We are a university sports engineering group that trains with a curling club and plays demonstration matches. We need a curling robot, an arm on a wheeled base, that delivers a stone by itself.

1. Volume: three robots a year, built and serviced by our own workshop.
2. Stone: 17 to 20 kg, up to 291 mm across. Its handle is 25 to 30 mm thick and lies 140 to 170 mm above the ice. The stone is pushed, never lifted.
3. Delivery: push the handle with 26 N and bring the heaviest stone to 2.4 m/s within 3 m. At release, give it a turn of 40 degrees a second, either way.
4. Aim: the line of delivery repeats within half a degree.
5. Payload: 1.5 kg in the hand at the stone's position, for short tasks.
6. Size: no more than 650 mm wide and 700 mm long with the arm folded in, and light enough for two people to lift (40 kg).
7. Surroundings: ice at -5 °C and damp air. It drives itself from the store over 15 mm door sills.
8. It carries our computer board (170 mm square, four M3 holes on a 155 mm square, 19 V, 20 W), and near the hand our depth camera (90 x 25 x 25 mm, two M3 threads 45 mm apart).
9. Supply: 24 V battery, a two-hour session on one charge, and a battery change at the rink with hand tools.
10. Stopping: by a button on the robot and by radio. Without power the wheels must brake and the arm must not drop freely.
11. Cost: a middle-priced research machine. Good bought components are fine; tooling for three a year is not.
12. Maker: a general prototype shop with machining, welding, sheet metal work, polymer printing, painting and electronics assembly, and suppliers for castings, mouldings, forgings, gears, springs, heat treatment and plating.

## Design

**What twenty kilos on ice asks for**

I start with the run-up. With ice friction of 0.015, a 20 kg stone drags with 2.9 N, so a 26 N push leaves (26 - 2.9) / 20 = 1.16 m/s². It reaches 2.4 m/s in 2.4² / (2 x 1.16) = 2.5 m, inside the 3 m allowed. The robot must keep up. I carry 36 kg in my sums, so the tyres must give 36 x 1.16 + 26 = 68 N. That is a friction coefficient of 68 / 353 = 0.19 if every wheel drives.

This settles the base. Two driven wheels and two castors are cheaper, but with half the weight on the driven pair they need 0.38, which I don't expect from rubber on ice. So all four wheels drive, and the base steers by driving its sides at different speeds. Steered wheels would scrub less but add steering pivots and motors.

Each wheel needs only 68 x 0.085 / 4 = 1.4 N m. A direct-drive hub motor gives 4.9 N m rated and turns the 170 mm tyre at 1850 degrees a second, or 2.7 m/s. Geared motors in the body would be smaller, but sprung wheels would then need a jointed shaft or chain each. A hub motor needs one cable, led out through its hollow axle.

The wheels hang on 115 mm swing arms with bought coil-over dampers. From its normal stance a wheel can rise 19 mm, a little more than a 15 mm sill. The collars are set to 107 N in front and 67 N behind, so that the base stands level with the arm at the stone. If one wheel carries the whole robot, the 12 mm pivot shaft sees about 48 N m at the body wall. Even without help from its sleeve that is 48,000 / 170 = 280 MPa, so the shaft is pre-hardened 42CrMo4.

**Reaching over the front without running out of torque**

The stone's centre lies 460 mm ahead of mid-wheelbase. The arm stands 62 mm behind it, which keeps its weight between the axles when folded. The shoulder is 590 mm above the ice and the grip is at 160.

About 3.4 kg of arm hangs 0.41 m ahead of the shoulder: 13.7 N m. The push adds 26 x 0.43 = 11.2 N m in the same sense, 25 N m in all. The motor gives 0.35 N m at its peak; through a 136 to 1 strain wave gear at 70% that is 33 N m, and I rate the joint at 12 N m steady and 30 peak. A planetary gear would cost less, but ten arc minutes of its backlash would be 2 mm at the grip, 0.68 m away. The price of the slim joint is plain: just holding the arm at the stone passes the steady rating. The arm must rise between throws, and how long it may stay down must be worked out.

Shoulder, elbow and turret share this actuator. The three wrist joints share a smaller one of the same build, 3.6 N m steady and 7 peak. The push puts at most 26 x 0.203 x sin 60° = 4.6 N m on the middle wrist joint, again a short-time load. One crossed roller bearing carries each output. At the turret it takes about 22 N m of tilt, which I must check against its supplier's rating.

The wrist links bend 60 degrees. Right-angled links would point the hand further round, but with the wrist set straight their middle 85.6 mm would add nothing to the reach; at 60 degrees it adds 42.8.

**Stiff links without moulds**

Carbon shells would be lightest, but they need moulds and lay-up for three sets a year. I sinter the shells in PA12, which gives curved hollow links without tooling. Nylon alone is too soft for the aim, so upper arm and forearm have an aluminium box spar of 40 x 15 x 1.5 bonded in. Its 40 mm side lies in the plane of the joint's torque: 25,000 / 1467 = 17 MPa. Across the 15 mm side it is much softer, and I estimate 0.5 mm per newton sideways at the grip. The upper arm is too long for a 300 mm sintering chamber, so its shell is two equal halves on one spar.

Screws don't hold well in thin nylon. Each link end therefore has a bonded aluminium ferrule that slides on to the actuator, stops on a rim and takes six radial M3 screws. A sprung band hides them.

**Holding a handle and letting go**

Two flat jaws would need exact alignment with the handle. I use three fingers, one against two, with rubber pads. Each has a small gear motor whose M4 screw pulls a rod to the fingertip, so the finger closes first and the tip curls when the finger is stopped. If one finger takes the whole push 48 mm from its pivot, that is 1.25 N m against a peak of 1.4, and the screw locks itself. The middles of the finger pads are 33 mm apart as drawn and 24 with the fingers straight, and they can close further, so a 25 to 30 mm handle fits. The last wrist joint turns at 48 degrees a second and gives the stone its turn.

**The body and its boards**

The tub is folded 2 mm steel, with the battery low in it and the boards on a tray above. Covers and top plate are folded or flat aluminium. Two 20 mm profile rails carry a milled deck for computer, converters and arm. Sheet parts are laser cut, and wheel and joint parts are turned and milled; none needs tooling. Hub motors, gear sets, bearings, dampers, battery and converters are bought. The radio receiver lies outside the steel tub, under a printed plastic nose.

Inside the arm, flat cable carries 24 V and data from joint to joint, with a slip ring in each hollow actuator. The camera's USB cable can't go that way. It runs outside, tied to the forearm, with a bight at the deck. The turret and wrist joints could turn without end; the controller must keep them within that cable's slack.

Assembly goes from the tub outward: boards, wheels, top plate, deck, then the arm from the foot up, each flat cable latched before its link is screwed on. A lid under the deck opens on the boards, but the deck must come off first. The battery comes out downward on a hatch with six M4 screws, and four more free it from its straps. It is easiest with the base on blocks.

**Against the brief**

- **Push and speed:** the motors meet 26 N and 2.4 m/s. The 3 m run-up needs a grip of 0.19 on ice: to be tested, and my main doubt. Too little calls for softer tyres.
- **Turn:** met, 48 degrees a second. A clean release is to be tested: uncurling the tips by 36 degrees and then opening the fingers by 26 takes (36 x 4 / 13 + 26) / 30 = 1.2 s, and the base must keep the stone's pace meanwhile.
- **Aim within half a degree:** to be tested. Sideways softness is the weak spot; the base's heading error adds to it and has yet to be calculated.
- **Payload:** met for short times. At the stone the shoulder holds 13.7 + 1.5 x 9.81 x 0.52 = 21 N m, under its 30 N m peak. Not to be held at full stretch.
- **Size:** met. 584 mm over the hub caps' screws, 620 mm over the tyres. With the upper arm upright and the elbow at 160 degrees, hand and camera reach 182 + 108 = 290 mm ahead of the shoulder, the tyres 372. The stone clears the bumper by only 8 mm in plan.
- **Mass:** estimated at 33 kg, and 36 by adding up the pieces. Under 40 either way, to be weighed.
- **Sills:** to be tested. With the arm folded the rear springs settle a few millimetres, which uses up the margin in the 19 mm of wheel travel. Their collars must be turned up for the drive.
- **Cold and damp:** to be tested. The arm's joints have only their bearings' lips and the bands as seals, so the boards need coating. Grease and battery need a -5 °C rating.
- **Computer and camera:** met, on M3 holes 155 and 45 mm apart, with 95 W at 19 V.
- **Two hours:** 24 V x 15 Ah = 360 Wh allows 180 W on average. To be tested, once the loads are added up and the battery is derated for cold.
- **Battery change:** met with a hex key, from below.
- **Stopping:** button and radio both open the relays, and the wheel motors brake through 1 ohm. The arm has no brakes; its shorted supply lets it sink slowly. The rate is to be found from the motors' resistance, then tested; if it is too fast, the joints need brakes.
- **Cost:** not costed; a priced parts list must come before release. The six strain wave gears and their bearings will lead it.

design.py (build123d, millimetres) builds the pieces and their assembly, and ends with product, the parts list, where each made piece names the folder of its shop programs. Its other words: bodies: what moves as one, the first standing still; joins: how the copies of a body hold; joints: a tree, each at 0 in the pose drawn; stops: copies that meet at the end of a range; loops: pins that close a linkage; couples: gears, screws, belts and cables; rolls: how it runs on the floor; springs: their two ends; cables: drawn only; order: each copy with the way it comes from, and how far; show: about six seconds of the product at work; along: threaded on before the wire is fixed; yearly: how many are made in a year; spec: the ratings, loads, sizes and flows of such a product; drives: what moves each axis; tools: tool points with their payload; tolerances: datums, sizes and fits that matter, by piece. Part 1 of 5:

FILE: design.py
"""Curling robot: a six-axis arm with a three-finger hand on a sprung four-wheel base. It faces -y."""

import math
from bisect import bisect
from collections import defaultdict
from itertools import accumulate
from types import SimpleNamespace

from build123d import *


# ---------------------------------------------------------------- sizes of the base
WHEELBASE, TRACK = 450, 490
TYRE_D, TYRE_W, TREAD_BLOCKS = 170, 90, 30
RIM_D, RIM_WELL, RIM_FLANGE, RIM_BORE, RIM_LEDGE, RIM_HALF = 120, 100, 11, 92, 89, 35
BEAD_SEAT, TYRE_BORE, BEAD_SQUEEZE = 112, 111, 1  # the tyre's beads are 5 thick, and are pinched to 4
COVER_FACE, BEAD_D, BEAD_BORE, BEAD_T = 39, 122, 89, 3
BEAD_PCD, BEAD_SCREWS = 101, 10
HUB_CAP_D, HUB_CAP_H, HUB_CAP_PCD = 82, 6, 44
AXLE_D, AXLE_FLATS, AXLE_OUT, AXLE_IN, AXLE_CLAMP, AXLE_BORE = 17, 14, 42, -88, -49, 10
AXLE_COLLAR_D, AXLE_BORE_END, AXLE_PLAY, HUB_FLOAT, HUB_TIGHT = 22.6, -9, 0.02, 0.5, 0.02
AXLE_CENTRE, CLIP_GROOVE = (7, 4), (16.2, 1.1)  # diameter and depth of the hole in its end; DIN 471 17 x 1
HUB_SEAT_D, HUB_SHOULDER, HUB_STACK, HUB_MAGNETS, HUB_GAP_D = 20, 27, 40, 42, 80
HUB_BEARING = (17, 35, 10)  # 6003
KEY_W, KEY_L, KEY_DEPTH, KEY_Z = 6, 18, 3.5, 9  # DIN 6885 A 6 x 6

SWING_L, SWING_T, SWING_DROOP, SWING_RANGE = 115, 24, 24, (-4, 10)
SWING_BOSS, SWING_BLOCK, SWING_BLOCK_W = (81.2, 124), (122, 195), 40
AXLE_RISE = 5.2  # the axle lies above the arm's middle plane, 0.2 proud for the cap to clamp it
CAP_SCREWS = [(x, y) for x in (163, 185) for y in (-13, 13)]
PIVOT_D, PIVOT_HOLE, SLEEVE_BORE, SLEEVE_D, BUSH_D, BUSH_L, BUSH_FLANGE = 12, 12.3, 12.1, 16, 18, 12, 1
DAMPER_X, EYE_W, LUG_T, EYE_RISE = 134, 12, 6, 22
DAMPER_TOP = (135, 197)  # y and z of the upper eye
SPRING_D, SPRING_WIRE, SPRING_COILS, SPRING_FREE, SPRING_SHORT, DAMPER_BODY = 26, 3, 8, 77, 19, 80
SPRING_RATE, PRELOAD = 8, {"Front": 107, "Rear": 67}  # N/mm and N: the base stands level with the arm at the stone

BELLY, TUB_TOP, TUB_HALF, TUB_FLOOR, TUB_END, TUB_SLOPE = 115, 222, 80, 160, 232, 30
TUB_T, TUB_LIP = 2, 20
TOP_T, TOP_HALF = 3, 149
EDGE_BREAK = 0.3  # on the cut edges that a hand meets
TOP_Z = TUB_TOP + TOP_T
TOP_SCREWS = [(x, y) for x in (-93, 93) for y in (-205, -70, 70, 205)]
SIDE_T, SIDE_EDGE, SIDE_SLOPE, SIDE_FRONT, SIDE_REAR = 1.5, (128, 150), 54, -262, 228
SIDE_SCREWS = [(138, y) for y in (-212, -70, 70, 205)]
SIDE_CREASE = [(SIDE_FRONT, 207), (-85, 171), (160, 200)]  # y and z of its front end, lowest point and rear end
SIDE_KEEL = (172, -65, 115)  # where the two lower facets meet
SIDE_WING = (102, -198)  # ahead of the rails the top reaches inward: x of its edge, y of its root
NOSE_FRONT, LIGHT_W, LIGHT_H, LIGHT_Z, LENS_T = -268, 192, 14, 210, 3
NOSE_SCREWS = [(x, z) for x in (-58, 58) for z in (181, 195)]
RECEIVER, RECEIVER_Z = (40, 18, 12), 187  # outside the steel tub, under the plastic nose
BUMPER_T, BUMPER_FRONT = 3, -296
BUMPER_SCREWS = [(x, 45) for x in (-50, 0, 50)]  # across and up the tub's slope
PANEL_W, PANEL_H, PANEL_Z = 150, 54, 192
PANEL_SCREWS = [(x, z) for x in (-68, 68) for z in (-17, 17)]
PANEL_HOLES = {"stop": (-43, 0, 16), "power": (-16, 8, 12), "meter": (42, 0, 22), "link": (11, 6, 20), "charge": (-6, -11, 8)}  # x, z, diameter
GROMMET_AT, GROMMET_D = (196, 160), 16  # y and z; the hole passes a hub motor's plug
BATTERY, STRAP_X, STRAP_W, STRAP_T, STRAP_FOOT, FOAM_T, FOAM_SQUEEZE = (116, 160, 66), 35, 30, 1.5, 15, 3, 1
HATCH, HATCH_HOLE, HATCH_SCREWS = (150, 214), (117, 201), [(x, y) for x in (-68, 68) for y in (-80, 0, 80)]
LID, LID_HOLE, LID_SCREWS = (160, 384, 1.5), (128, 360), [(x, y) for x in (-72, 72) for y in (-170, 0, 170)]
TRAY_Z, TRAY_T, TRAY_HALF, TRAY_SCREWS = 186, 1.5, 180, [(-95, 199), (95, 199)]
STANDOFF_H, PCB_T = 6, 1.6
MAIN_BOARD, WHEEL_BOARD, LIGHT_BOARD = (126, 120), (62, 112), (212, 16)
WHEEL_BOARDS_AT = [(x, y) for y in (-120, 120) for x in (-33, 33)]
MAIN_SOCKETS = {"battery": (0, 20), "stop": (57, 40), "power": (57, 30), "charge": (57, 20), "meter": (-57, 40), "link": (-17, -50), "arm": (20, -44), "light": (0, -54), "receiver": (-57, -36),
                "drive": (33, 53), "bus": (47, 53)}
WHEEL_SOCKETS = {"drive": (-10, -44), "bus": (9, -44), "motor": (0, 43), "hall": (15, 51)}
XT30_PITCH, XT90_PITCH, XT30_HIGH = 5, 10.9, 17
RAIL, RAIL_CORE, RAIL_X, RAIL_FROM, RAIL_TO = 20, 4.2, 115, -180, 156
RAIL_SCREWS, DECK_SCREWS = (-160, -10, 110), (-130, 20, 135)

# ---------------------------------------------------------------- sizes of the deck
DECK_W, DECK_L, DECK_T, DECK_Y, DECK_SKIN, POCKET_R = 260, 460, 15, -5, 5, 9
DECK_POCKETS = [((-70, 70), (-222, -16)), ((-50, 50), (-6, 130)), ((-78, 78), (140, 213)), ((-106, -84), (-222, 135)), ((84, 106), (-222, 135))]
DECK_Z = TOP_Z + RAIL + DECK_T
ARM_Y, ARM_Z = 62, 315
PLATE_W, PLATE_T, PLATE_R, PLATE_BEVEL, PLATE_HOLES = 160, 10, 25, 2, 120
POST_D, POST_BORE, POST_IN, POST_PCD, POST_SCREW_Z = 48, 20, 40, 32, 20
COMPUTER_W, COMPUTER_Y, COMPUTER_HOLES, COMPUTER_LEGS = 170, -150, 155, 35
AERIALS = [(-198, 47), (-216, 38)]  # y, and the lean from upright
CONVERTER, CONVERTER_AT, CONVERTER_EARS = (64, 60, 32), [(-90, 182), (90, 182)], 72
STRIP_AT, HUB_AT, ROUTER_AT, ADAPTER_AT = (0, 178), (70, -42), (0, -150), (106, 75)
STRIP_HOLES = 76
USB_HUB, USB_PORTS, USB_A, USB_PLUG_H = (100, 32, 20), (-30, -10, 10, 30), (4.5, 12, 9), 30  # USB type A

# ---------------------------------------------------------------- sizes of the arm
FOOT_H, SHOULDER_H, UPPER_L, FORE_L, FORE_OFFSET = 156.75, 118.75, 410, 207.3, 9.8
WRIST_LEG, WRIST_BEND, WRIST_STRAIGHT, WRIST_WAIST, GRIP_Z = 42.8, 60, 16, 3, 160
POSE = (6, 70.5, 62, 15, 120, -40)  # J1 to J6, from the arm standing straight up
WALL, THICK_WALL, GLUE_GAP = 2.3, 5, 0.1  # foot and shoulder have the thick wall
LINK_GAP, LINK_PLAY, RADIAL_Z, RADIAL_SCREWS = 0.5, 0.04, 5.5, 6
SEAT_RIM, SEAT_Z, CLOCK_DOWEL, CLOCK_Z, CLOCK_HOLE, CLOCK_NOTCH = 1.5, 1.5, (3, 6), 3.5, 3.5, 3  # the rim that a link's ferrule stops on, and the dowel that clocks it
SPAR, SPAR_WALL = (40, 15), 1.5  # box tube
SPAR_GAP, SPAR_WINDOW = 0.25, 20  # the bond line round a spar takes up the tolerances of tube and shell; the cable's window opens right into the head
UPPER_SPAR_FROM, UPPER_NECK, UPPER_RIB = 33, 72, 20
FORE_SPAR_FROM, FORE_SPAR_L, FORE_SPAR_TILT, FORE_NECK, FORE_RIB = (42, 22.4), 88, 3.3, 92, 5
BAND_BEAD, BAND_GROOVE = 1, 0.6  # width of the band's bead and depth of its groove
SEAM_W, SEAM_DEEP = 0.8, 0.4

# Sections of the links: x along the link, half width, underside, top, height of the widest line, fullness above and below it.
UPPER_ROWS = [(0, 41.6, 12, 44, 19, 3, 6), (24, 41.4, 12, 44, 19.5, 3, 6), (42, 40.5, 12.4, 44, 22, 3, 5), (62, 39, 19, 44, 29, 3, 3.5),
              (92, 36.5, 22, 44, 32, 3, 3), (150, 32.5, 22, 44, 33, 3, 3), (185, 31, 22, 44, 33, 3, 3), (UPPER_L / 2, 31, 22, 44, 33, 3, 3)]
SHOULDER_ROWS = [(0, 41.6, 12, 41, 19, 3, 6), (22, 41, 12, 41, 19.5, 3, 6), (42, 38.5, 12.4, 41, 22, 3, 5), (51, 37.5, 14, 41, 24, 3, 3.5), (60, 38, 7, 41, 20, 2.8, 2.6),
                 (70, 39, -11, 41.2, 11, 2.5, 2.2), (82, 40.5, -32, 41.4, 3, 2.2, 2), (94, 41.4, -40.8, 41.4, 0, 2, 2), (SHOULDER_H - 12, 41.4, -41.4, 41.4, 0, 2, 2)]
FORE_ROWS = [(0, 41.6, 12, 36, 18.5, 3.2, 6), (22, 40.5, 12, 35.5, 18.5, 3.2, 6), (44, 37.5, 12.2, 33.5, 20, 3, 5), (62, 34, 11, 31.5, 21, 3, 3.5), (82, 31.5, 9, 30.5, 19.5, 2.9, 2.9),
             (114, 30, 1, 31, 16, 2.6, 2.4), (150, 31, -13, 36, 11.5, 2.2, 2.1), (178, 32.3, -21.5, 41, 10, 2, 2), (FORE_L - 10.5, 32.4, -22.6, 42.2, FORE_OFFSET, 2, 2)]
SHOE_H, SHOE_TOP, SHOE_PLAY, EAR_W, EAR_H = 16, 48, 0.3, 26, 32
FOOT_PANEL, FOOT_WINDOW, FOOT_PAD_W, FOOT_PANEL_Z, FOOT_PANEL_T, FOOT_SEAM_Y = (50, 86), (40, 62), 26, 90, 2, -35
FOOT_SOCKETS = {"power": (0, 75, 16), "usb": (0, 108, 12)}  # x, z and diameter on the foot's back
CONTROLLER_D, CONTROLLER_PCD = 66, 58
CONTROLLER_SOCKETS = {"power": (0, 18), "usb": (-24, -2), "flat": (0, -18)}
FLAT_SOCKET_Y, FLAT_MOUTH, FLAT_T, TIE_X, CAMERA_CABLE_D = 15, 4.4, 0.3, 96, 4.5

# The two actuators
LARGE = SimpleNamespace(name="Large", link=82, band=87, band_w=23, d=74.5, ferrule=20, radial=10, ratio=136,
                        spline=60, spline_w=5.5, spline_pcd=54, spline_screw=(3, 10), pitch=43.2, boss=27, boss_t=3.5, boss_bore=11, boss_pcd=19, cup_screw=(3, 12), hub=19, set_screw=(3, 4),
                        neck=60, bearing=(50, 61, 5), thread=50, cavity=44.8, flange_pcd=67.5, flange_screw=(3, 10), pilot=61, motor_pcd=67.4, motor_screw=(3, 8),
                        stator=50, stack=8, overhang=3.5, gap=35, rotor=26, can=57, recess=46, shaft_bearing=(10, 15, 4), board_pcd=51.5,
                        spoke=6, spoke_end=26, slip_ring=24, lead=3, lead_socket=(14, 5), flat_socket=33)
SMALL = SimpleNamespace(name="Small", link=64, band=69, band_w=20, d=58, ferrule=15.5, radial=8, ratio=110,
                        spline=40, spline_w=5, spline_pcd=35, spline_screw=(2.5, 10), pitch=27.9, boss=18.5, boss_t=4.5, boss_bore=8, boss_pcd=13, cup_screw=(2, 12), hub=14, set_screw=(2, 3),
                        neck=41, bearing=(35, 46, 5), thread=35, cavity=29.5, flange_pcd=52, flange_screw=(2.5, 8), pilot=44, motor_pcd=51.5, motor_screw=(2.5, 8),
                        stator=38, stack=6, overhang=3, gap=24, rotor=18, can=45, recess=34, shaft_bearing=(8, 12, 3.5), board_pcd=39.5,
                        spoke=3, spoke_end=19.25, slip_ring=19, lead=2.2, lead_socket=(12, 2.8), flat_socket=16)
SPLINE_Z, GEAR_BACK, NECK_Z, RACE_Z, FLANGE_Z, FLANGE_T = -2.5, -13.5, 8, 10, 19, 3.5
MOTOR_FLANGE, MOTOR_FLOOR, MOTOR_WALL, BOARD_Z, SHAFT_END = -17, -26, -31, -34.2, -32.5
HUB_BACK, FRONT_BEARING_Z, TUBE_D, TUBE_END, DOWEL_L, DOWEL_HOLE = -12, -1, 5, -40.5, 12, 6.5
DOWEL_PLAY = 0.1  # in the cup, whose holes come finished from its maker
WAVE_HIGH, WAVE_T, CODE_DISC_D, CODE_TRACK_R, SPOKE_R = 0.8, 0.15, 19, 7.95, 2.2
REAR_BEARING_Z = MOTOR_FLOOR + WAVE_HIGH  # its front face

# ---------------------------------------------------------------- sizes of the hand
PALM_FRONT, KNUCKLE_Z, LOBE_R = 93, 112, 20
CREASES, CREASE_FROM, CREASE_DEEP = (20, 160), 56, 6  # the valleys between the thumb and the two fingers
FINGERS = [(0, 32, 90), (22, -27, -79), (-22, -27, -101)]  # pivot, and the way that it opens
PALM_ROWS = [(20, 0, 1), (28, 0.13, 1), (42, 0.42, 1), (64, 0.86, 1), (78, 1, 1), (87, 1, 0.98), (PALM_FRONT, 1, 0.93)]  # z, how far the lobes have grown, and the rounding
FINGER_L, TIP_L, FINGER_W, FINGER_RANGE, TIP_RANGE, FINGER_POSE = 44, 40, 21, (-35, 35), 50, 8
FINGER_PAD, TIP_PAD, PAD_T = (34, 14), (21, 12), 4
PULL_X, PULL_Z, TIP_PULL_X = -13, 2, -4  # the rod's levers are 13 at the knuckle and 4 at the tip, so a load on the tip's pad keeps the tip on its stop
NUT, NUT_FRONT, NUT_SLOT, NUT_PLAY, TIP_SPRING_D, KNURL_L = (8, 12, 29), 3, 2.8, 0.2, 6.8, 3
TAIL, TAIL_WALL, THRUST_BEARING, THIN_NUT, MOTOR_PLATE_T, PLATE_SCREW_Y = (14, 22), 2, (4, 9, 4), (7, 2), 1.5, 8.3
LEAD_D, LEAD_L, LEAD_FLOAT, GEARBOX_SCREW_Y, ENCODER_Z = 4, 33, 0.1, 4.5, -26
HAND_BOARD_D, HAND_BOARD_Z, HAND_BOARD_PCD, HAND_FLAT_Y, FINGER_SOCKET_R = 52, 34.5, 44, -5, 18
COLLAR_D, COLLAR_FROM, COLLAR_TO, CAMERA_REACH, CAMERA_PLATE_T = 78, -6, 20, 108, 5
CAMERA, CAMERA_X, CAMERA_SCREWS, CAMERA_PLUG_L = (25, 90, 25), -96, 45, 18

PITCH = {1.6: 0.35, 2: 0.4, 2.5: 0.45, 3: 0.5, 4: 0.7, 5: 0.8, 6: 1, 8: 1.25}
CLEAR = {1.6: 1.8, 2: 2.4, 2.5: 2.9, 3: 3.4, 4: 4.5, 5: 5.5, 6: 6.6}
CLINCH_HOLE, STANDOFF_HOLE = 5.4, 4.2
TIGHT, SHAFT_TIGHT = 0.012, 0.008  # interference of bearing seats, and of those of 10 and under, on the diameter
UP, DOWN = (Align.CENTER, Align.CENTER, Align.MIN), (Align.CENTER, Align.CENTER, Align.MAX)
FLIP = Rot(180, 0, 0)


# ---------------------------------------------------------------- features
def polar(r, angle):
    return r * math.cos(math.radians(angle)), r * math.sin(math.radians(angle))


def circle_of(pcd, count, z=0, start=0):
    return [Pos(*polar(pcd / 2, start + k * 360 / count), z) for k in range(count)]


def round_about(d, count, z, start=0):
    """Places on a cylinder, their z pointing outward."""
    return [Rot(0, 0, start + k * 360 / count) * Pos(d / 2, 0, z) * Rot(0, 90, 0) for k in range(count)]


def corners(w, h, z=0):
    return [Pos(x * w / 2, y * h / 2, z) for y in (-1, 1) for x in (-1, 1)]


def chamfered(points):
    """A closed outline; a corner with a third number is chamfered by it."""
    out = []
    for k, (u, v, *c) in enumerate(points):
        for other in (points[k - 1], points[(k + 1) % len(points)]) if c else ():
            share = c[0] / math.dist((u, v), other[:2])
            out.append((u + (other[0] - u) * share, v + (other[1] - v) * share))
        out += [] if c else [(u, v)]
    return out


def outline(points, plane=Plane.XY):
    """A sketch through the points; a corner with a third number is rounded by it."""
    with BuildSketch(plane) as sketch:
        with BuildLine():
            Polyline(*[p[:2] for p in points], close=True)
        make_face()
        for u, v, radius in (p for p in points if len(p) > 2):
            fillet(sketch.vertices().sort_by_distance((u, v, 0))[0], radius)
    return sketch.sketch


def both_sides(half):
    return half + [(-p[0], *p[1:]) for p in half[::-1]]


def turn(profile, mode=Mode.ADD):
    revolve(outline(chamfered(profile), Plane.XZ), Axis.Z, mode=mode)


def prism(points, plane, depth, mode=Mode.ADD):
    extrude(outline(points, plane), depth, dir=plane.z_dir, mode=mode)


def rod(d, z0, z1, mode=Mode.ADD):
    with Locations((0, 0, z0)):
        Cylinder(d / 2, z1 - z0, align=UP, mode=mode)


def block(x, y, z, mode=Mode.ADD):
    with Locations((min(x), min(y), min(z))):
        Box(*(abs(b - a) for a, b in (x, y, z)), align=Align.MIN, mode=mode)


def bore(d, depth):
    Cylinder(d / 2, depth, align=DOWN, mode=Mode.SUBTRACT)


def tap(d, depth):
    """A blind thread, drilled three pitches deeper."""
    bore(d, depth)
    bore(d - PITCH[d], depth + 3 * PITCH[d])


def countersink(d, depth):
    """For an ISO 10642 head that lies flush."""
    bore(CLEAR[d], depth)
    with Locations((0, 0, 1)):
        Cone(0, 1.12 * d + 1, 1.12 * d + 1, align=DOWN, mode=Mode.SUBTRACT)


def after_bend(sheet, a, b, angle, t):
    """The axis of a bend of inside radius t on the edge a to b (the sheet lies on its left), and the plane beyond it, whose x runs from b to a."""
    start, end = sheet.from_local_coords(a), sheet.from_local_coords(b)
    axis = Axis(end + sheet.z_dir * (2 * t if angle > 0 else -t), start - end)
    return axis, Plane(Location(axis.position) * Location((0, 0, 0), axis.direction, angle) * Location(-axis.position) * Plane(end, start - end, sheet.z_dir).location)


def bend(sheet, a, b, angle, t):
    axis, beyond = after_bend(sheet, a, b, angle, t)
    edge = Face(Wire.make_polygon([sheet.from_local_coords((*p, z)) for p, z in ((a, 0), (b, 0), (b, t), (a, t))]))
    revolve(edge, axis if angle > 0 else axis.reverse(), abs(angle))
    return beyond


def brushed(sheet, t):
    """A sheet piece with its open cut edges broken; no hand reaches those in seams, or under screws and grommets."""
    flats = [face for face in sheet.faces().filter_by(GeomType.PLANE) if 2 * face.area / face.outer_wire().length > t]
    burrs = []
    for face in flats:
        normal = face.normal_at()
        for edge in face.edges():
            middle, across = edge @ 0.5, (edge % 0.5).cross(normal)
            folded = all(sheet.is_inside(middle + way * EDGE_BREAK - normal * t / 2) for way in (across, -across))
            in_seam = any(sheet.is_inside(middle + (way + normal) * t / 3) for way in (across, -across))
            if not (folded or in_seam or edge.is_closed):
                with BuildSketch(Plane(edge @ 0, normal, edge % 0)) as burr:
                    RegularPolygon(EDGE_BREAK, 4)
                burrs.append(Solid.sweep(burr.sketch.face(), edge))
    with BuildPart() as piece:
        add(sheet)
        add(burrs, mode=Mode.SUBTRACT)
    return piece.part


def half_section(row, side):
    """One side of a link's section, from the middle of its underside to the middle of its top."""
    x, half, z0, z1, mid, above, below = row
    points, lengths = [], []
    for high, power, way in ((z0 - mid, below, -1), (z1 - mid, above, 1)):
        fine = [Vector(x, side * half * round(math.cos(t), 12) ** (2 / power), mid + high * math.sin(t) ** (2 / power)) for t in (k * math.pi / 400 for k in range(201))][::way]
        run = [0, *accumulate((b - a).length for a, b in zip(fine, fine[1:]))]
        for k in range(8):
            i = bisect(run, run[-1] * k / 8) - 1
            points.append(fine[i] + (fine[i + 1] - fine[i]) * ((run[-1] * k / 8 - run[i]) / (run[i + 1] - run[i])))
        lengths.append(run[-1] / 8)
    return Edge.make_spline([*points, fine[-1]], [Vector(0, side * lengths[0], 0), Vector(0, -side * lengths[1], 0)], parameters=list(range(17)), scale=False)


def section(row):
    return Wire([half_section(row, 1), half_section(row, -1)])


def evenly(rows, count):
    """Rows at even steps, on curves that pass through the given ones and never overshoot them."""
    rates = [[(v - u) / (b[0] - a[0]) for u, v in zip(a, b)] for a, b in zip(rows, rows[1:])]
    slopes = [[1] + [0] * (len(rows[0]) - 1), *([2 * p * q / (p + q) if p * q > 0 else 0 for p, q in zip(a, b)] for a, b in zip(rates, rates[1:])), rates[-1]]
    out = []
    for x in (rows[0][0] + (rows[-1][0] - rows[0][0]) * i / (count - 1) for i in range(count)):
        k = min(bisect([r[0] for r in rows], x), len(rows) - 1) - 1
        h = rows[k + 1][0] - rows[k][0]
        t = (x - rows[k][0]) / h
        out.append([(1 + 2 * t) * (1 - t) ** 2 * a + t * (1 - t) ** 2 * h * p + t * t * (3 - 2 * t) * b + t * t * (t - 1) * h * q for a, b, p, q in zip(rows[k], rows[k + 1], slopes[k], slopes[k + 1])])
    return out


def inset(rows, wall):
    out = []
    for k, row in enumerate(rows):
        a, b = rows[max(k - 1, 0)], rows[min(k + 1, len(rows) - 1)]
        out.append((row[0], *(row[i] + way * wall * math.hypot(1, (b[i] - a[i]) / (b[0] - a[0])) for i, way in ((1, -1), (2, 1), (3, -1))), *row[4:]))
    return out


def paddle(rows, wall=0):
    """A link's body, or the room in it: a dome round the joint at x = 0 that flows into the lofted beam."""
    rows = inset(evenly(rows, 22), wall)
    rim = half_section(rows[0], 1)
    dome = Solid.revolve(Face(Wire([rim, Edge.make_line(rim @ 1, rim @ 0)])), 180, Axis.Z)
    return dome.fuse(Solid.make_loft([section(row) for row in rows]))


def link_start(s):
    """A shell begins at the band's edge; under the band lies its ferrule."""
    return s.band_w / 2 + 0.5


def link_end(s, depth):
    """Along +z from the joint's plane: the bore that a ferrule is bonded in, with its lead-in and its key, and the room for half an actuator."""
    r, start, end = s.d / 2 + 1 + GLUE_GAP, link_start(s), s.ferrule + 0.5
    with BuildPart() as room:
        turn([(0, 0), (s.band / 2, 0), (s.band / 2, start), (r, start, 0.4), (r, end), (0, end)])
        rod(s.d + 0.6, start, depth)
        block((GLUE_GAP - CLOCK_NOTCH / 2, CLOCK_NOTCH / 2 - GLUE_GAP), (-r - 1, -s.d / 2 - 0.35), (end - CLOCK_NOTCH, end), Mode.SUBTRACT)
    add(room.part, mode=Mode.SUBTRACT)


def link_screws(s):
    return round_about(s.link - 0.5, RADIAL_SCREWS, RADIAL_Z)


# ---------------------------------------------------------------- the body
FLOOR = Plane.XY.offset(BELLY)
FLOOR_HALF = TUB_HALF - 2 * TUB_T
SLOPE_L = (TUB_END - TUB_FLOOR - 2 * TUB_T) / math.cos(math.radians(TUB_SLOPE))
FRONT_SLOPE = after_bend(FLOOR, (0, -TUB_FLOOR), (1, -TUB_FLOOR), TUB_SLOPE, TUB_T)[1]
FRONT_SLOPE = Plane(FRONT_SLOPE.from_local_coords((1, 0)), FRONT_SLOPE.x_dir, FRONT_SLOPE.z_dir)  # outside of the front slope: y up it, z into the tub
PANEL = Pos(0, TUB_END, PANEL_Z) * Rot(0, 0, 180) * Rot(90, 0, 0)  # the rear wall from outside
SWING_AT = Pos(0, WHEELBASE / 2, TYRE_D / 2) * Rot(-SWING_DROOP, 0, 0) * Pos(0, -SWING_L, -AXLE_RISE)  # the swing arm at +x, +y: y from the pivot to the axle
PIVOT_Y, PIVOT_Z = SWING_AT.position.Y, SWING_AT.position.Z
DAMPER_SCREWS = [(DAMPER_X, DAMPER_TOP[0] + y) for y in (-16, 16)]


def on_sides(y, z, x=TUB_HALF):
    """A place on each side wall, its z pointing outward."""
    return [Pos(side * x, y, z) * Rot(0, 90 * side, 0) for side in (-1, 1)]


def board_holes(size, at=(0, 0), z=0):
    return [Pos(*at) * corner for corner in corners(size[0] - 10, size[1] - 10, z)]


def make_tub():
    t, w, foot = TUB_T, FLOOR_HALF, TUB_FLOOR - 2
    high, rise = TUB_TOP - BELLY - 4 * t, (TUB_END - TUB_FLOOR) * math.tan(math.radians(TUB_SLOPE)) - 2 * t
    with BuildPart() as tub:
        prism(both_sides([(w - 2, -TUB_FLOOR), (w - 2, -foot), (w, -foot), (w, foot), (w - 2, foot), (w - 2, TUB_FLOOR)]), FLOOR, t)
        for s in (-1, 1):
            side = bend(FLOOR, (s * w, -s * foot), (s * w, s * foot), 90, t)
            prism([(x + foot, y) for x, y in both_sides([(foot, 0), (foot, 2), (foot + 12, 2), (TUB_END, rise), (TUB_END, high)])], side, t)
            lip = bend(side, (foot + TUB_END, high), (foot - TUB_END, high), -90, t)
            prism([(0, 0), (2 * TUB_END, 0), (2 * TUB_END, TUB_LIP, 4), (0, TUB_LIP, 4)], lip, t)
            slope = bend(FLOOR, (s * (w - 2), s * TUB_FLOOR), (-s * (w - 2), s * TUB_FLOOR), TUB_SLOPE, t)
            prism([(x + w - 2, y) for x, y in both_sides([(w - 2, 0), (w - 2, 12), (w + 1.5, 12), (w + 1.5, SLOPE_L)])], slope, t)
            end = bend(slope, (2 * w - 0.5, SLOPE_L), (-3.5, SLOPE_L), 90 - TUB_SLOPE, t)
            top = TUB_TOP - 0.5 - end.origin.Z
            prism([(0, 0), (2 * w + 3, 0), (2 * w + 3, top), (0, top)], end, t)
        with Locations(*[(x, y, TUB_TOP) for x, y in TOP_SCREWS], *[FRONT_SLOPE.location * Pos(*p, t) for p in BUMPER_SCREWS], *[PANEL * Pos(*p) for p in PANEL_SCREWS],
                       *[(x, y, BELLY + t) for x, y in HATCH_SCREWS]):
            bore(CLINCH_HOLE, t)
        with BuildSketch(FLOOR):
            RectangleRounded(*HATCH_HOLE, 4)
        extrude(amount=t, mode=Mode.SUBTRACT)
        with Locations(*[at for p in TRAY_SCREWS for at in on_sides(*p)]):
            bore(CLEAR[4], t)
        for s in (-1, 1):
            with Locations(*on_sides(s * PIVOT_Y, PIVOT_Z)):
                bore(PIVOT_HOLE, t)
            with Locations(*on_sides(s * GROMMET_AT[0], GROMMET_AT[1])):
                bore(GROMMET_D, t)
        with Locations(Pos(0, -TUB_END, 0) * Rot(90, 0, 0)):
            with Locations(*NOSE_SCREWS):
                bore(3.4, t)
            with Locations((0, LIGHT_Z)):
                bore(GROMMET_D, t)
        with BuildSketch(Plane(PANEL)):
            RectangleRounded(PANEL_W - 32, PANEL_H - 12, 4)
        extrude(amount=-t, mode=Mode.SUBTRACT)
    return tub.part


def make_top_plate():
    with BuildPart() as plate:
        with BuildSketch(Plane.XY.offset(TUB_TOP)):
            RectangleRounded(2 * TOP_HALF, 2 * TUB_END, 4)
            RectangleRounded(*LID_HOLE, 8, mode=Mode.SUBTRACT)
            with Locations(*[(s * x, y) for x, y in SIDE_SCREWS for s in (-1, 1)], *LID_SCREWS):
                Circle(CLINCH_HOLE / 2, mode=Mode.SUBTRACT)
            with Locations(*[(s * RAIL_X, y) for y in RAIL_SCREWS for s in (-1, 1)]):
                Circle(CLEAR[5] / 2, mode=Mode.SUBTRACT)
            with Locations(*TOP_SCREWS):
                Circle(CLEAR[4] / 2, mode=Mode.SUBTRACT)
        extrude(amount=TOP_T)
        with Locations(*[(s * x, e * y, TOP_Z) for x, y in DAMPER_SCREWS for s in (-1, 1) for e in (-1, 1)]):
            countersink(4, TOP_T)
    return plate.part


def make_service_lid():
    """Under the deck; it opens on all five boards, their fuses and their plugs."""
    with BuildPart() as lid:
        with BuildSketch():
            RectangleRounded(*LID[:2], 6)
            with Locations(*LID_SCREWS):
                Circle(CLEAR[4] / 2, mode=Mode.SUBTRACT)
        extrude(amount=LID[2])
    return lid.part


STRAP_HALF, STRAP_H = BATTERY[1] / 2 + 0.5, BATTERY[2] + FOAM_T - FOAM_SQUEEZE  # inside it
STRAP_SCREW_Y = STRAP_HALF + 2 * STRAP_T + STRAP_FOOT / 2
STRAP_SCREWS = [(x, y) for x in (-STRAP_X, STRAP_X) for y in (-STRAP_SCREW_Y, STRAP_SCREW_Y)]


def make_battery_hatch():
    """The battery is strapped to it, and comes out of the belly with it."""
    with BuildPart() as hatch:
        with BuildSketch():
            RectangleRounded(*HATCH, 6)
            with Locations(*HATCH_SCREWS, *STRAP_SCREWS):
                Circle(CLEAR[4] / 2, mode=Mode.SUBTRACT)
        extrude(amount=TUB_T)
    return hatch.part


def make_battery_strap():
    t, w, half, top = STRAP_T, STRAP_W / 2, STRAP_HALF - STRAP_T, Plane.XY.offset(STRAP_H)
    with BuildPart() as strap:
        prism(both_sides([(w, -half), (w, half)]), top, t)
        for s in (-1, 1):
            leg, high = bend(top, (s * w, s * half), (-s * w, s * half), -90, t), STRAP_H - 3 * t
            prism([(0, 0), (STRAP_W, 0), (STRAP_W, high), (0, high)], leg, t)
            prism([(0, 0), (STRAP_W, 0), (STRAP_W, STRAP_FOOT, 3), (0, STRAP_FOOT, 3)], bend(leg, (STRAP_W, high), (0, high), 90, t), t)
        with Locations((0, -STRAP_SCREW_Y, t), (0, STRAP_SCREW_Y, t)):
            bore(CLINCH_HOLE, t)
    return strap.part


def on_facet(plane, y, z):
    """Where the point y, z of the side view lies on a facet."""
    o, n = plane.origin, plane.z_dir
    spot = plane.to_local_coords(Vector(o.X - (n.Y * (y - o.Y) + n.Z * (z - o.Z)) / n.X, y, z))
    return spot.X, spot.Y


def make_left_cover():
    """Four facets folded from one sheet; the two lower ones meet in a seam."""
    t, top, (inner, outer) = SIDE_T, Plane.XY.offset(TOP_Z), SIDE_EDGE
    with BuildPart() as cover:
        prism([(outer, SIDE_FRONT), (outer, SIDE_REAR), (inner, SIDE_REAR, 2), (inner, SIDE_WING[1], 4), (SIDE_WING[0], SIDE_WING[1] - 14, 4), (SIDE_WING[0], -TUB_END - 4, 4), (inner - 14, SIDE_FRONT, 2)], top, t)
        upper = bend(top, (outer, SIDE_FRONT), (outer, SIDE_REAR), -SIDE_SLOPE, t)
        front, apex, rear = (Vector(on_facet(upper, *p)) for p in SIDE_CREASE)
        fore, aft = apex + (front - apex).normalized() * 1.5, apex + (rear - apex).normalized() * 1.5
        prism([(0, 0), (SIDE_REAR - SIDE_FRONT, 0), *[(p.X, p.Y) for p in (front, fore, aft, rear)], (*on_facet(upper, SIDE_REAR - 4, 204), 3)], upper, t)
        _, keel_y, keel_z = SIDE_KEEL
        for a, b, way, lower in ((front, fore, -1, [(SIDE_FRONT + 3, 196), (-160, 143), (-150, 121)]), (aft, rear, 1, [(160, 158), (124, 121)])):
            keel = upper.to_local_coords(Vector(SIDE_KEEL)) - a
            angle = math.degrees(math.atan2(keel.Z, keel.dot((b - a).normalized().cross(Vector(0, 0, 1)))))
            facet = bend(upper, (a.X, a.Y), (b.X, b.Y), round(angle), t)
            edge = [(0, 0), ((b - a).length, 0)][::-way]
            prism([*edge, *[on_facet(facet, *p) for p in lower], on_facet(facet, keel_y + way * 0.8, keel_z)], facet, t)
        with Locations(*[(x, y, TOP_Z + t) for x, y in SIDE_SCREWS]):
            bore(CLEAR[4], t)
    return cover.part


def make_right_cover():
    with BuildPart() as cover:
        add(make_left_cover())
        mirror(about=Plane.YZ, mode=Mode.REPLACE)
    return cover.part


LIGHT_BOARD_AT = Pos(0, SIDE_FRONT + 3 + PCB_T, LIGHT_Z) * Rot(90, 0, 0)
LIGHT_HOLES = [Pos(s * (LIGHT_BOARD[0] / 2 - 4), 0) for s in (-1, 1)]


def make_nose():
    back, crease = -TUB_END, SIDE_FRONT + 2
    rings = [(back, [(110, 158), (146, 164), (146, 186), (161, 207), (148, TOP_Z - 0.5)]),
             (crease + 12, [(110, 160), (144, 167), (145, 186), (161, 207), (148, TOP_Z - 0.5)]),
             (crease, [(104, 174), (124, 182), (143, 189), (160, 207), (148, TOP_Z - 2)]),
             (NOSE_FRONT, [(60, 196), (100, 198), (108, 200), (114, 210), (106, 220)])]
    with BuildPart() as nose:
        loft([outline(both_sides(half), Plane.XZ.offset(-y)) for y, half in rings], ruled=True)
        room = [(back, [(108, 161), (140, 167), (140, 188), (140, 207), (140, TOP_Z - 3.5)]), (crease + 13, [(108, 163), (138, 170), (138, 188), (138, 207), (138, TOP_Z - 3.5)]),
                (crease + 1, [(102, 178), (112, 184), (112, 190), (112, 207), (112, TOP_Z - 4.5)])]
        loft([outline(both_sides(half), Plane.XZ.offset(-y)) for y, half in room], ruled=True, mode=Mode.SUBTRACT)
        for s in (-1, 1):  # the scoops beside the light
            prism([(s * 122, 213), (s * 151, 215), (s * 155, 207), (s * 141, 193), (s * 126, 200)], Plane.XZ.offset(-crease - 3), 20, Mode.SUBTRACT)
        for s in (-1, 1):  # the vents under them
            prism([(s * 112, 183), (s * 134, 185), (s * 135, 173), (s * 112, 171)], Plane.XZ.offset(-crease - 16), 20, Mode.SUBTRACT)
        with Locations(Pos(0, back, 0) * Rot(-90, 0, 0)):
            with Locations(*[(x, -z) for x, z in NOSE_SCREWS]):
                Cylinder(4, 28, align=DOWN)
                bore(2.5, 12)
        with BuildSketch(Plane.XZ.offset(-NOSE_FRONT)):
            with Locations((0, LIGHT_Z)):
                RectangleRounded(LIGHT_W + 0.6, LIGHT_H + 0.6, 2.3)
        extrude(amount=-LENS_T, mode=Mode.SUBTRACT)
        block((-LIGHT_W / 2 + 5, LIGHT_W / 2 - 5), (NOSE_FRONT, crease + 2), (LIGHT_Z - 5, LIGHT_Z + 5), Mode.SUBTRACT)
        with Locations(*[LIGHT_BOARD_AT * at * Pos(0, 0, PCB_T) * FLIP for at in LIGHT_HOLES]):
            bore(1.9, 6)
    return nose.part


def make_light_lens():
    with BuildPart() as lens:
        with BuildSketch():
            RectangleRounded(LIGHT_W, LIGHT_H, 2)
        extrude(amount=LENS_T)
    return lens.part


def make_bumper():
    t, root, knee = BUMPER_T, 70, 70
    seat = FRONT_SLOPE.offset(-t)
    with BuildPart() as bumper:
        prism(both_sides([(root, 30, 5), (root, knee)]), seat, t)
        shelf = bend(seat, (root, knee), (-root, knee), -TUB_SLOPE, t)
        reach = shelf.origin.Y - BUMPER_FRONT - 2 * t
        prism([(x + root, *rest) for x, *rest in both_sides([(root, 0), (root, 12), (152, 14, 4), (152, 34, 6), (96, 40, 8), (root, reach - 4), (root, reach)])], shelf, t)
        for s in (-1, 1):
            prism([(root + s * 97, 31, 2), (root + s * 75, reach - 15, 2), (root + s * 75, 31, 2)], shelf, t, Mode.SUBTRACT)
            prism([(root + s * 70, 36, 2), (root + s * 70, reach - 12, 2), (root + s * 62, reach - 8, 2), (root + s * 62, 40, 2)], shelf, t, Mode.SUBTRACT)
        lip = bend(shelf, (2 * root, reach), (0, reach), -60, t)
        prism([(0, 0), (2 * root, 0), (2 * root - 7, 23, 3), (7, 23, 3)], lip, t)
        prism([(root - 42, 10, 2), (root + 42, 10, 2), (root + 46, 17, 2), (root - 46, 17, 2)], lip, t, Mode.SUBTRACT)
        with Locations(*[FRONT_SLOPE.location * Pos(*p) for p in BUMPER_SCREWS]):
            bore(CLEAR[4], t)
    return bumper.part


def make_tyre():
    # Sold for bead-lock rims; its carcass and the foam in it are drawn as one
    r, w, inner, outer = TYRE_D / 2, TYRE_W / 2, RIM_HALF - BEAD_SQUEEZE / 2, COVER_FACE + BEAD_SQUEEZE / 2
    half = [(inner, RIM_D / 2 + 0.5), (inner, TYRE_BORE / 2), (outer, TYRE_BORE / 2), (outer, BEAD_D / 2 + 0.5), (w - 1, BEAD_D / 2 + 2), (w, r - 12, 20), (w - 2, r, 8)]
    with BuildPart() as tyre:
        revolve(outline([(y, x, *c) for x, y, *c in both_sides(half)], Plane.XZ), Axis.Z)
        for z in (-19, -6.5, 6.5, 19):
            turn([(r - 2, z - 1), (r + 1, z - 1.2), (r + 1, z + 1.2), (r - 2, z + 1)], Mode.SUBTRACT)
        for s in (-1, 1):
            with PolarLocations(r + 2, TREAD_BLOCKS, s * 3):
                with Locations(Pos(0, 0, s * 33) * Rot(s * 18, 0, 0)):
                    Box(9, 3, 28, mode=Mode.SUBTRACT)
        with PolarLocations(r, TREAD_BLOCKS, 6):  # sipes zigzag across the three middle ribs
            with Locations(*[Pos(0, 0, z) * Rot(lean, 0, 0) for z, lean in ((-12.75, 30), (0, -30), (12.75, 30))]):
                Box(3, 2, 14, mode=Mode.SUBTRACT)
    return tyre.part


def make_rear_panel():
    with BuildPart() as panel:
        with BuildSketch():
            RectangleRounded(PANEL_W, PANEL_H, 4)
            with Locations(*PANEL_SCREWS):
                Circle(CLEAR[4] / 2, mode=Mode.SUBTRACT)
            for x, z, d in PANEL_HOLES.values():
                with Locations((x, z)):
                    Circle(d / 2 + 0.15, mode=Mode.SUBTRACT)
        extrude(amount=TUB_T)
    return panel.part


TRAY_STANDOFFS = board_holes(MAIN_BOARD) + [hole for at in WHEEL_BOARDS_AT for hole in board_holes(WHEEL_BOARD, at)]


def make_tray():
    t, w, floor = TRAY_T, TUB_HALF - TUB_T - 2 * TRAY_T, Plane.XY.offset(TRAY_Z)
    with BuildPart() as tray:
        prism(both_sides([(w, -TRAY_HALF), (w, TRAY_HALF)]), floor, t)
        for s in (-1, 1):
            wall = bend(floor, (s * w, -s * TRAY_HALF), (s * w, s * TRAY_HALF), 90, t)
            prism([(0, 0), (2 * TRAY_HALF, 0), (2 * TRAY_HALF, 19, 4), (0, 19, 4)], wall, t)
        with Locations(*[Pos(0, 0, TRAY_Z + t) * at for at in TRAY_STANDOFFS]):
            bore(STANDOFF_HOLE, t)
        with Locations(*[at for p in TRAY_SCREWS for at in on_sides(*p, TUB_HALF - TUB_T)]):
            bore(CLINCH_HOLE, t)
    return tray.part


def rail_section():
    """Profile 20 x 20, slot 6."""
    slot = [(RAIL / 2, -3.1), (8.2, -3.1), (8.2, -5.9), (7, -5.9), (3.9, -2.8), (3.9, 2.8), (7, 5.9), (8.2, 5.9), (8.2, 3.1), (RAIL / 2, 3.1), (RAIL / 2, RAIL / 2 - 1), (RAIL / 2 - 1, RAIL / 2)]
    return [turned for k in range(4) for x, y in slot for turned in [[(x, y), (-y, x), (-x, -y), (y, -x)][k]]]


def make_rail():
    with BuildPart() as rail:
        prism(rail_section(), Plane.XY, RAIL_TO - RAIL_FROM)
        rod(RAIL_CORE, 0, RAIL_TO - RAIL_FROM, Mode.SUBTRACT)
    return rail.part


# ---------------------------------------------------------------- wheels; z points outward from the tyre's middle
def axle_profile():
    """The bearings' standing inner rings slide on it. The outer one is located between the stator's seat and a circlip; the inner one floats."""
    r, seat, collar = (AXLE_D - AXLE_PLAY) / 2, HUB_SEAT_D / 2 + TIGHT, HUB_FLOAT - HUB_SHOULDER
    return [(AXLE_BORE / 2, AXLE_IN), (r, AXLE_IN, 0.5), (r, collar), (AXLE_COLLAR_D / 2, collar, 0.3), (AXLE_COLLAR_D / 2, -4, 0.3), (seat, -4), (seat, HUB_SHOULDER, 0.4),
            (r, HUB_SHOULDER), (r, AXLE_OUT, 1), (0, AXLE_OUT), (0, AXLE_BORE_END), (AXLE_BORE / 2, AXLE_BORE_END)]


CABLE_SLOT, KEYWAY = (-17, 15, 8.5), (KEY_Z, KEY_L, KEY_W - 0.02)  # middle, length and width
CLIP_Z = HUB_SHOULDER + HUB_BEARING[2]


def make_axle():
    with BuildPart() as axle:
        turn(axle_profile())
        add(make_ring(CLIP_GROOVE[0], AXLE_D + 1, CLIP_Z, CLIP_Z + CLIP_GROOVE[1]), mode=Mode.SUBTRACT)
        with Locations((0, 0, AXLE_OUT)):
            bore(*AXLE_CENTRE)
        for s in (-1, 1):
            block((s * AXLE_FLATS / 2, s * AXLE_D), (-AXLE_D, AXLE_D), (AXLE_IN, AXLE_CLAMP), Mode.SUBTRACT)
        for x, (z, length, width) in ((HUB_SEAT_D / 2 - KEY_DEPTH, KEYWAY), (0, CABLE_SLOT)):
            with BuildSketch(Plane.YZ.offset(x)):
                with Locations((0, z)):
                    SlotOverall(length, width, rotation=90)
            extrude(amount=AXLE_D, mode=Mode.SUBTRACT)
    return axle.part


def rim_profile():
    """Each end face is the shoulder that a bead ring pinches the tyre against. The beads go over the flanges by way of the well; the magnet ring stops on the ledge."""
    r, inside, well, ledge = RIM_D / 2, RIM_BORE / 2, RIM_HALF - RIM_FLANGE, -HUB_MAGNETS / 2
    return [(inside, -RIM_HALF, 0.5), (r, -RIM_HALF, 0.5), (r, -well), (RIM_WELL / 2, -well), (RIM_WELL / 2, well), (r, well), (r, RIM_HALF, 0.5), (inside, RIM_HALF, 0.5),
            (inside, ledge), (RIM_LEDGE / 2, ledge), (RIM_LEDGE / 2, ledge - 3), (inside, ledge - 3)]


def make_rim():
    with BuildPart() as rim:
        turn(rim_profile())
        with Locations(*[side * at for side in (Location(), FLIP) for at in circle_of(BEAD_PCD, BEAD_SCREWS, RIM_HALF)]):
            tap(3, 7)
    return rim.part


def wheel_cover_profile():
    """The bearing's outer ring turns under the load, so it is pressed in."""
    spigot, flange, seat, lip = RIM_BORE / 2 - 0.02, BEAD_SEAT / 2, (HUB_BEARING[1] - HUB_TIGHT) / 2, HUB_BEARING[1] / 2 - 2
    return [(seat, HUB_SHOULDER, 0.5), (27, HUB_SHOULDER, 0.5), (27, RIM_HALF - 3), (spigot, RIM_HALF - 3, 0.5), (spigot, RIM_HALF), (flange, RIM_HALF, 0.3), (flange, COVER_FACE, 0.3),
            (lip, COVER_FACE, 0.3), (lip, CLIP_Z), (seat, CLIP_Z)]


def make_wheel_cover():
    with BuildPart() as cover:
        turn(wheel_cover_profile())
        with Locations(*circle_of(BEAD_PCD, BEAD_SCREWS, COVER_FACE)):
            bore(CLEAR[3], COVER_FACE - RIM_HALF)
        with Locations(*circle_of(HUB_CAP_PCD, 3, COVER_FACE)):
            tap(4, 7.2)
    return cover.part


def hub_cap_profile():
    return [(16.5, 0, 0.3), (HUB_CAP_D / 2, 0, 0.3), (HUB_CAP_D / 2, HUB_CAP_H, 3), (16.5, HUB_CAP_H, 0.5)]


def make_hub_cap():
    with BuildPart() as cap:
        turn(hub_cap_profile())
        with Locations(*circle_of(HUB_CAP_PCD, 3, HUB_CAP_H)):
            bore(CLEAR[4], HUB_CAP_H)
    return cap.part


def make_bead_ring():
    with BuildPart() as ring:
        with BuildSketch():
            Circle(BEAD_D / 2)
            Circle(BEAD_BORE / 2, mode=Mode.SUBTRACT)
            with PolarLocations(BEAD_PCD / 2, BEAD_SCREWS):
                Circle(CLEAR[3] / 2, mode=Mode.SUBTRACT)
        extrude(amount=BEAD_T)
    return ring.part


# ---------------------------------------------------------------- suspension
SWING_OUTLINE = [(SWING_BOSS[0], -13, 1), (SWING_BOSS[1], -13, 1), (SWING_BOSS[1], 16, 10), (SWING_BLOCK[1] - 14, SWING_L - SWING_BLOCK_W / 2, 10), (SWING_BLOCK[1], SWING_L - SWING_BLOCK_W / 2, 2),
                 (SWING_BLOCK[1], SWING_L + SWING_BLOCK_W / 2, 2), (SWING_BLOCK[0], SWING_L + SWING_BLOCK_W / 2, 2), (SWING_BLOCK[0], SWING_L - 12, 10), (SWING_BOSS[0], 18, 10)]
SWING_WINDOW = [(95, 17, 7), (111, 17, 7), (167, SWING_L - SWING_BLOCK_W / 2, 7), (131, SWING_L - SWING_BLOCK_W / 2, 7)]
CAP_Z, CAP_T, LUG_GAP, LUG_W = AXLE_RISE + AXLE_FLATS / 2, 7, EYE_W + 0.4, 16
EYE_Z = AXLE_RISE + EYE_RISE
LOWER_EYE = Pos(0, SWING_L, EYE_Z)
BRACKET_L, BRACKET_T = 44, 8


def swing_arm(hand):
    with BuildPart() as arm:
        prism(SWING_OUTLINE, Plane.XY.offset(-SWING_T / 2), SWING_T)
        prism(SWING_WINDOW, Plane.XY.offset(-SWING_T / 2), SWING_T, Mode.SUBTRACT)
        block(SWING_BLOCK, (SWING_L - AXLE_D / 2 - 0.05, SWING_L + AXLE_D / 2 + 0.05), (AXLE_RISE - AXLE_FLATS / 2, SWING_T), Mode.SUBTRACT)
        with Locations(*[(x, SWING_L + y, SWING_T / 2) for x, y in CAP_SCREWS]):
            tap(5, 13)
        with Locations(Pos(SWING_BOSS[1], 0, 0) * Rot(0, 90, 0)):
            bore(BUSH_D, SWING_BOSS[1] - SWING_BOSS[0])
        if hand < 0:
            mirror(about=Plane.YZ, mode=Mode.REPLACE)
    return arm.part


def make_left_swing_arm():
    return swing_arm(1)


def make_right_swing_arm():
    return swing_arm(-1)


def lugs(x, z0, eye):
    """A fork for a damper's eye: an M6 screw passes the lug on -x and is screwed into the other."""
    for s in (-1, 1):
        block((x + s * LUG_GAP / 2, x + s * (LUG_GAP / 2 + LUG_T)), (-LUG_W / 2, LUG_W / 2), (z0, eye + 7))
    with Locations(Pos(x - LUG_GAP / 2 - LUG_T, 0, eye) * Rot(0, -90, 0)):
        bore(6.1, LUG_T)
        bore(6, LUG_GAP + 2 * LUG_T)


CAP_OUTLINE = [(x, y * SWING_BLOCK_W / 2, 2) for x, y in ((DAMPER_X - 14, -1), (SWING_BLOCK[1], -1), (SWING_BLOCK[1], 1), (DAMPER_X - 14, 1))]


def make_axle_cap():
    with BuildPart() as cap:
        prism(CAP_OUTLINE, Plane.XY, CAP_T)
        lugs(DAMPER_X, CAP_T, EYE_Z - CAP_Z)
        with Locations(*[(x, y, CAP_T) for x, y in CAP_SCREWS]):
            bore(CLEAR[5], CAP_T)
    return cap.part


BRACKET_OUTLINE = [(x * (LUG_GAP / 2 + LUG_T), y * BRACKET_L / 2, 2) for x, y in ((-1, -1), (1, -1), (1, 1), (-1, 1))]


def make_damper_bracket():
    with BuildPart() as bracket:
        prism(BRACKET_OUTLINE, Plane.XY, BRACKET_T)
        lugs(0, BRACKET_T, TUB_TOP - DAMPER_TOP[1])
        with Locations(*[(0, y - DAMPER_TOP[0], BRACKET_T) for _, y in DAMPER_SCREWS]):
            bore(4, BRACKET_T)
    return bracket.part


SLEEVE_END = SWING_BOSS[1] + BUSH_FLANGE + 0.3


def pivot_shaft_profile():
    return [(0, 0.5 - SLEEVE_END), (PIVOT_D / 2, 0.5 - SLEEVE_END, 0.8), (PIVOT_D / 2, SLEEVE_END - 0.5, 0.8), (0, SLEEVE_END - 0.5)]


def make_pivot_shaft():
    with BuildPart() as shaft:
        turn(pivot_shaft_profile())
        with Locations(Pos(0, 0, SLEEVE_END - 0.5), FLIP * Pos(0, 0, SLEEVE_END - 0.5)):
            tap(6, 16)
    return shaft.part


def pivot_sleeve_profile():
    r, length = SLEEVE_D / 2 - 0.03, SLEEVE_END - TUB_HALF
    return [(SLEEVE_BORE / 2, 0), (r, 0, 0.3), (r, length, 0.3), (SLEEVE_BORE / 2, length)]


def make_pivot_sleeve():
    with BuildPart() as sleeve:
        turn(pivot_sleeve_profile())
    return sleeve.part


SPACER_D, SPACER_WALL = 16, 1.5

def make_pivot_spacer():
    with BuildPart() as spacer:
        rod(SPACER_D, TUB_T - TUB_HALF, TUB_HALF - TUB_T)
        rod(SPACER_D - 2 * SPACER_WALL, TUB_T - TUB_HALF, TUB_HALF - TUB_T, Mode.SUBTRACT)
    return spacer.part


# ---------------------------------------------------------------- the deck
COMPUTER_FEET = [Pos(0, COMPUTER_Y) * at for at in corners(COMPUTER_HOLES, COMPUTER_HOLES)]
PLATE_SCREWS = [Pos(0, ARM_Y) * at for at in corners(PLATE_HOLES, PLATE_HOLES)]
CONVERTER_SCREWS = [Pos(x, y + s * CONVERTER_EARS / 2) for x, y in CONVERTER_AT for s in (-1, 1)]
STRIP_SCREWS = [Pos(STRIP_AT[0] + s * STRIP_HOLES / 2, STRIP_AT[1]) for s in (-1, 1)]
DECK_RAIL_SCREWS = [Pos(s * RAIL_X, y) for s in (-1, 1) for y in DECK_SCREWS]
DECK_SINK_D, DECK_SINK, PLATE_SINK = 10, 8, 4


def rounded_box(x, y, radius):
    return [(x[0], y[0], radius), (x[1], y[0], radius), (x[1], y[1], radius), (x[0], y[1], radius)]


DECK_OUTLINE = rounded_box((-DECK_W / 2, DECK_W / 2), (DECK_Y - DECK_L / 2, DECK_Y + DECK_L / 2), 3)
PLATE_OUTLINE = rounded_box((-PLATE_W / 2, PLATE_W / 2), (-PLATE_W / 2, PLATE_W / 2), PLATE_R)


def make_deck():
    """Its top is z = 0."""
    with BuildPart() as deck:
        prism(DECK_OUTLINE, Plane.XY.offset(-DECK_T), DECK_T)
        for x, y in DECK_POCKETS:
            prism(rounded_box(x, y, POCKET_R), Plane.XY.offset(-DECK_T), DECK_T - DECK_SKIN, Mode.SUBTRACT)
        with Locations(*DECK_RAIL_SCREWS):
            bore(DECK_SINK_D, DECK_SINK)
        levels = deck.edges().group_by(Axis.Z)
        chamfer(levels[0] + levels[-1], EDGE_BREAK)
        with Locations(*DECK_RAIL_SCREWS):
            bore(CLEAR[5], DECK_T)
        for d, places in ((3, COMPUTER_FEET + STRIP_SCREWS), (4, CONVERTER_SCREWS), (6, PLATE_SCREWS)):
            with Locations(*places):
                bore(d, DECK_T)
    return deck.part


def make_arm_plate():
    with BuildPart() as plate:
        prism(PLATE_OUTLINE, Plane.XY, PLATE_T)
        chamfer(plate.edges().group_by(Axis.Z)[-1], PLATE_BEVEL)
        with Locations(*corners(PLATE_HOLES, PLATE_HOLES, PLATE_T)):
            bore(CLEAR[6], PLATE_T)
            bore(11.5, PLATE_SINK)
        with Locations(*[at * FLIP for at in circle_of(POST_PCD, 4, 0, 45)]):
            countersink(6, PLATE_T)
    return plate.part


POST_L = ARM_Z + POST_IN - DECK_Z - PLATE_T


def post_profile():
    return [(POST_BORE / 2, 0), (POST_D / 2, 0, 0.5), (POST_D / 2, POST_L, 1), (POST_BORE / 2, POST_L)]


def make_post():
    with BuildPart() as post:
        turn(post_profile())
        with Locations(*[at * FLIP for at in circle_of(POST_PCD, 4, 0, 45)]):
            tap(6, 13)
        with Locations(*round_about(POST_D, 2, POST_L - POST_IN + POST_SCREW_Z)):
            bore(6, POST_D / 2)
    return post.part


# ---------------------------------------------------------------- the arm's shells
# these are sintered in nylon and painted, and the long ones have an aluminium spar bonded in
TO_BEAM, TO_BEND = Rot(0, 0, -90), Rot(0, 0, 90)  # an actuator's flat cable socket looks along the link, or to the outside of the wrist's bend
FOOT_TOP = Pos(0, 0, FOOT_H) * FLIP  # J1's plane in the foot, z into the link
SHOULDER_FOOT = Pos(SHOULDER_H, 0, 0) * Rot(0, -90, 0) * TO_BEAM  # J1's plane in the shoulder
FORE_WRIST = Pos(FORE_L, 0, FORE_OFFSET) * Rot(0, -90, 0) * TO_BEAM  # J4's plane in the forearm
UPPER_SPAR, UPPER_SPAR_L = Pos(UPPER_SPAR_FROM, 0, UPPER_ROWS[-1][4]) * Rot(0, 90, 0) * Rot(0, 0, 90), UPPER_L - 2 * UPPER_SPAR_FROM
FORE_SPAR = Pos(FORE_SPAR_FROM[0], 0, FORE_SPAR_FROM[1]) * Rot(0, 90 + FORE_SPAR_TILT, 0) * Rot(0, 0, 90)
WRIST_NEXT = Pos(0, 0, WRIST_LEG) * Rot(0, WRIST_BEND, 0) * Pos(0, 0, WRIST_LEG)
WRIST_ENDS = [TO_BEND, WRIST_NEXT * FLIP * TO_BEND]
SHOE_EARS = round_about(LARGE.link + 2, 2, POST_SCREW_Z)
FOOT_PANEL_SCREWS = [Pos(0, LARGE.link / 2 + 1, FOOT_PANEL_Z + s * (FOOT_PANEL[1] + FOOT_WINDOW[1]) / 4) * Rot(-90, 0, 0) for s in (-1, 1)]


def foot_socket(name):
    x, z, _ = FOOT_SOCKETS[name]
    return Pos(x, LARGE.link / 2 + 1, z) * Rot(-90, 0, 0)


def shoe_ears(play, mode):
    with BuildSketch(Plane.YZ) as arch:
        with Locations((0, EAR_H - EAR_W / 2)):
            Circle(EAR_W / 2 + play)
        Polygon(*both_sides([(EAR_W / 2 + 8 + play, SHOE_H - 2), (EAR_W / 2 - 0.8 + play, EAR_H - EAR_W / 2 + 4)]), align=None)
    with BuildPart() as ears:
        extrude(arch.sketch, LARGE.link, both=True)
        Cylinder(LARGE.link / 2 + 1.5 + play, 4 * EAR_H, mode=Mode.INTERSECT)
    add(ears.part, mode=mode)


def make_foot_shoe():
    r = LARGE.link / 2
    with BuildPart() as shoe:
        revolve(outline([(0, 0), (r + 0.5, 0, 9), (r + 0.5, SHOE_H), (r - WALL - 0.15, SHOE_H), (r - WALL - 0.15, SHOE_TOP - 5), (r - WALL - 1, SHOE_TOP - 4), (0, SHOE_TOP - 4)], Plane.XZ), Axis.Z)
        shoe_ears(0, Mode.ADD)
        with Locations(*circle_of(CONTROLLER_PCD, 3, SHOE_TOP, 30)):
            Cylinder(3.5, 5, align=DOWN)
            bore(2.2, 10)
        rod(POST_D + SHOE_PLAY, 0, POST_IN, Mode.SUBTRACT)
        Cone(POST_D / 2 + 1, POST_D / 2, 1, align=UP, mode=Mode.SUBTRACT)
        with Locations(*circle_of(62, 4, 5, 60)[::2], *circle_of(62, 4, 5, 120)[::2]):  # lightening pockets
            Cylinder(4.5, SHOE_TOP, align=UP, mode=Mode.SUBTRACT)
        with Locations(*SHOE_EARS):
            bore(CLEAR[6], 20)
        with BuildSketch(*[Plane(ear).offset(2) for ear in SHOE_EARS]):
            with Locations((POST_SCREW_Z / 2 + 1, 0)):
                SlotCenterToCenter(POST_SCREW_Z + 2, 12.6)
        extrude(amount=-10, mode=Mode.SUBTRACT)
    return shoe.part


def on_foot_back(size, y0, y1, mode=Mode.ADD):
    with BuildSketch(Plane.XZ.offset(-y1)) as patch:
        with Locations((0, FOOT_PANEL_Z)):
            RectangleRounded(*size, 8)
    extrude(patch.sketch, y1 - y0, mode=mode)


def foot_panel_blank(play):
    r, (wide, high) = LARGE.link / 2, FOOT_PANEL
    with BuildPart() as blank:
        on_foot_back((wide + 2 * play, high + 2 * play), 0, r + 1)
        rod(LARGE.link + 2 * play, 0, FOOT_H, Mode.INTERSECT)
        on_foot_back((FOOT_PAD_W, high - 2), r - THICK_WALL, r + 1)
        rod(LARGE.link - 2 * FOOT_PANEL_T, 0, FOOT_H, Mode.SUBTRACT)
    return blank.part


def make_foot_panel():
    """It carries both sockets, and opens on the controller's plugs and J1's flat cable."""
    r = LARGE.link / 2
    with BuildPart() as panel:
        add(foot_panel_blank(0))
        on_foot_back((FOOT_PAD_W, FOOT_WINDOW[1] - 0.6), r - THICK_WALL, r)
        for name, (_, _, d) in FOOT_SOCKETS.items():
            with Locations(foot_socket(name)):
                bore(d + 0.2, 10)
        with Locations(*FOOT_PANEL_SCREWS):
            bore(3.2, 10)
    return panel.part
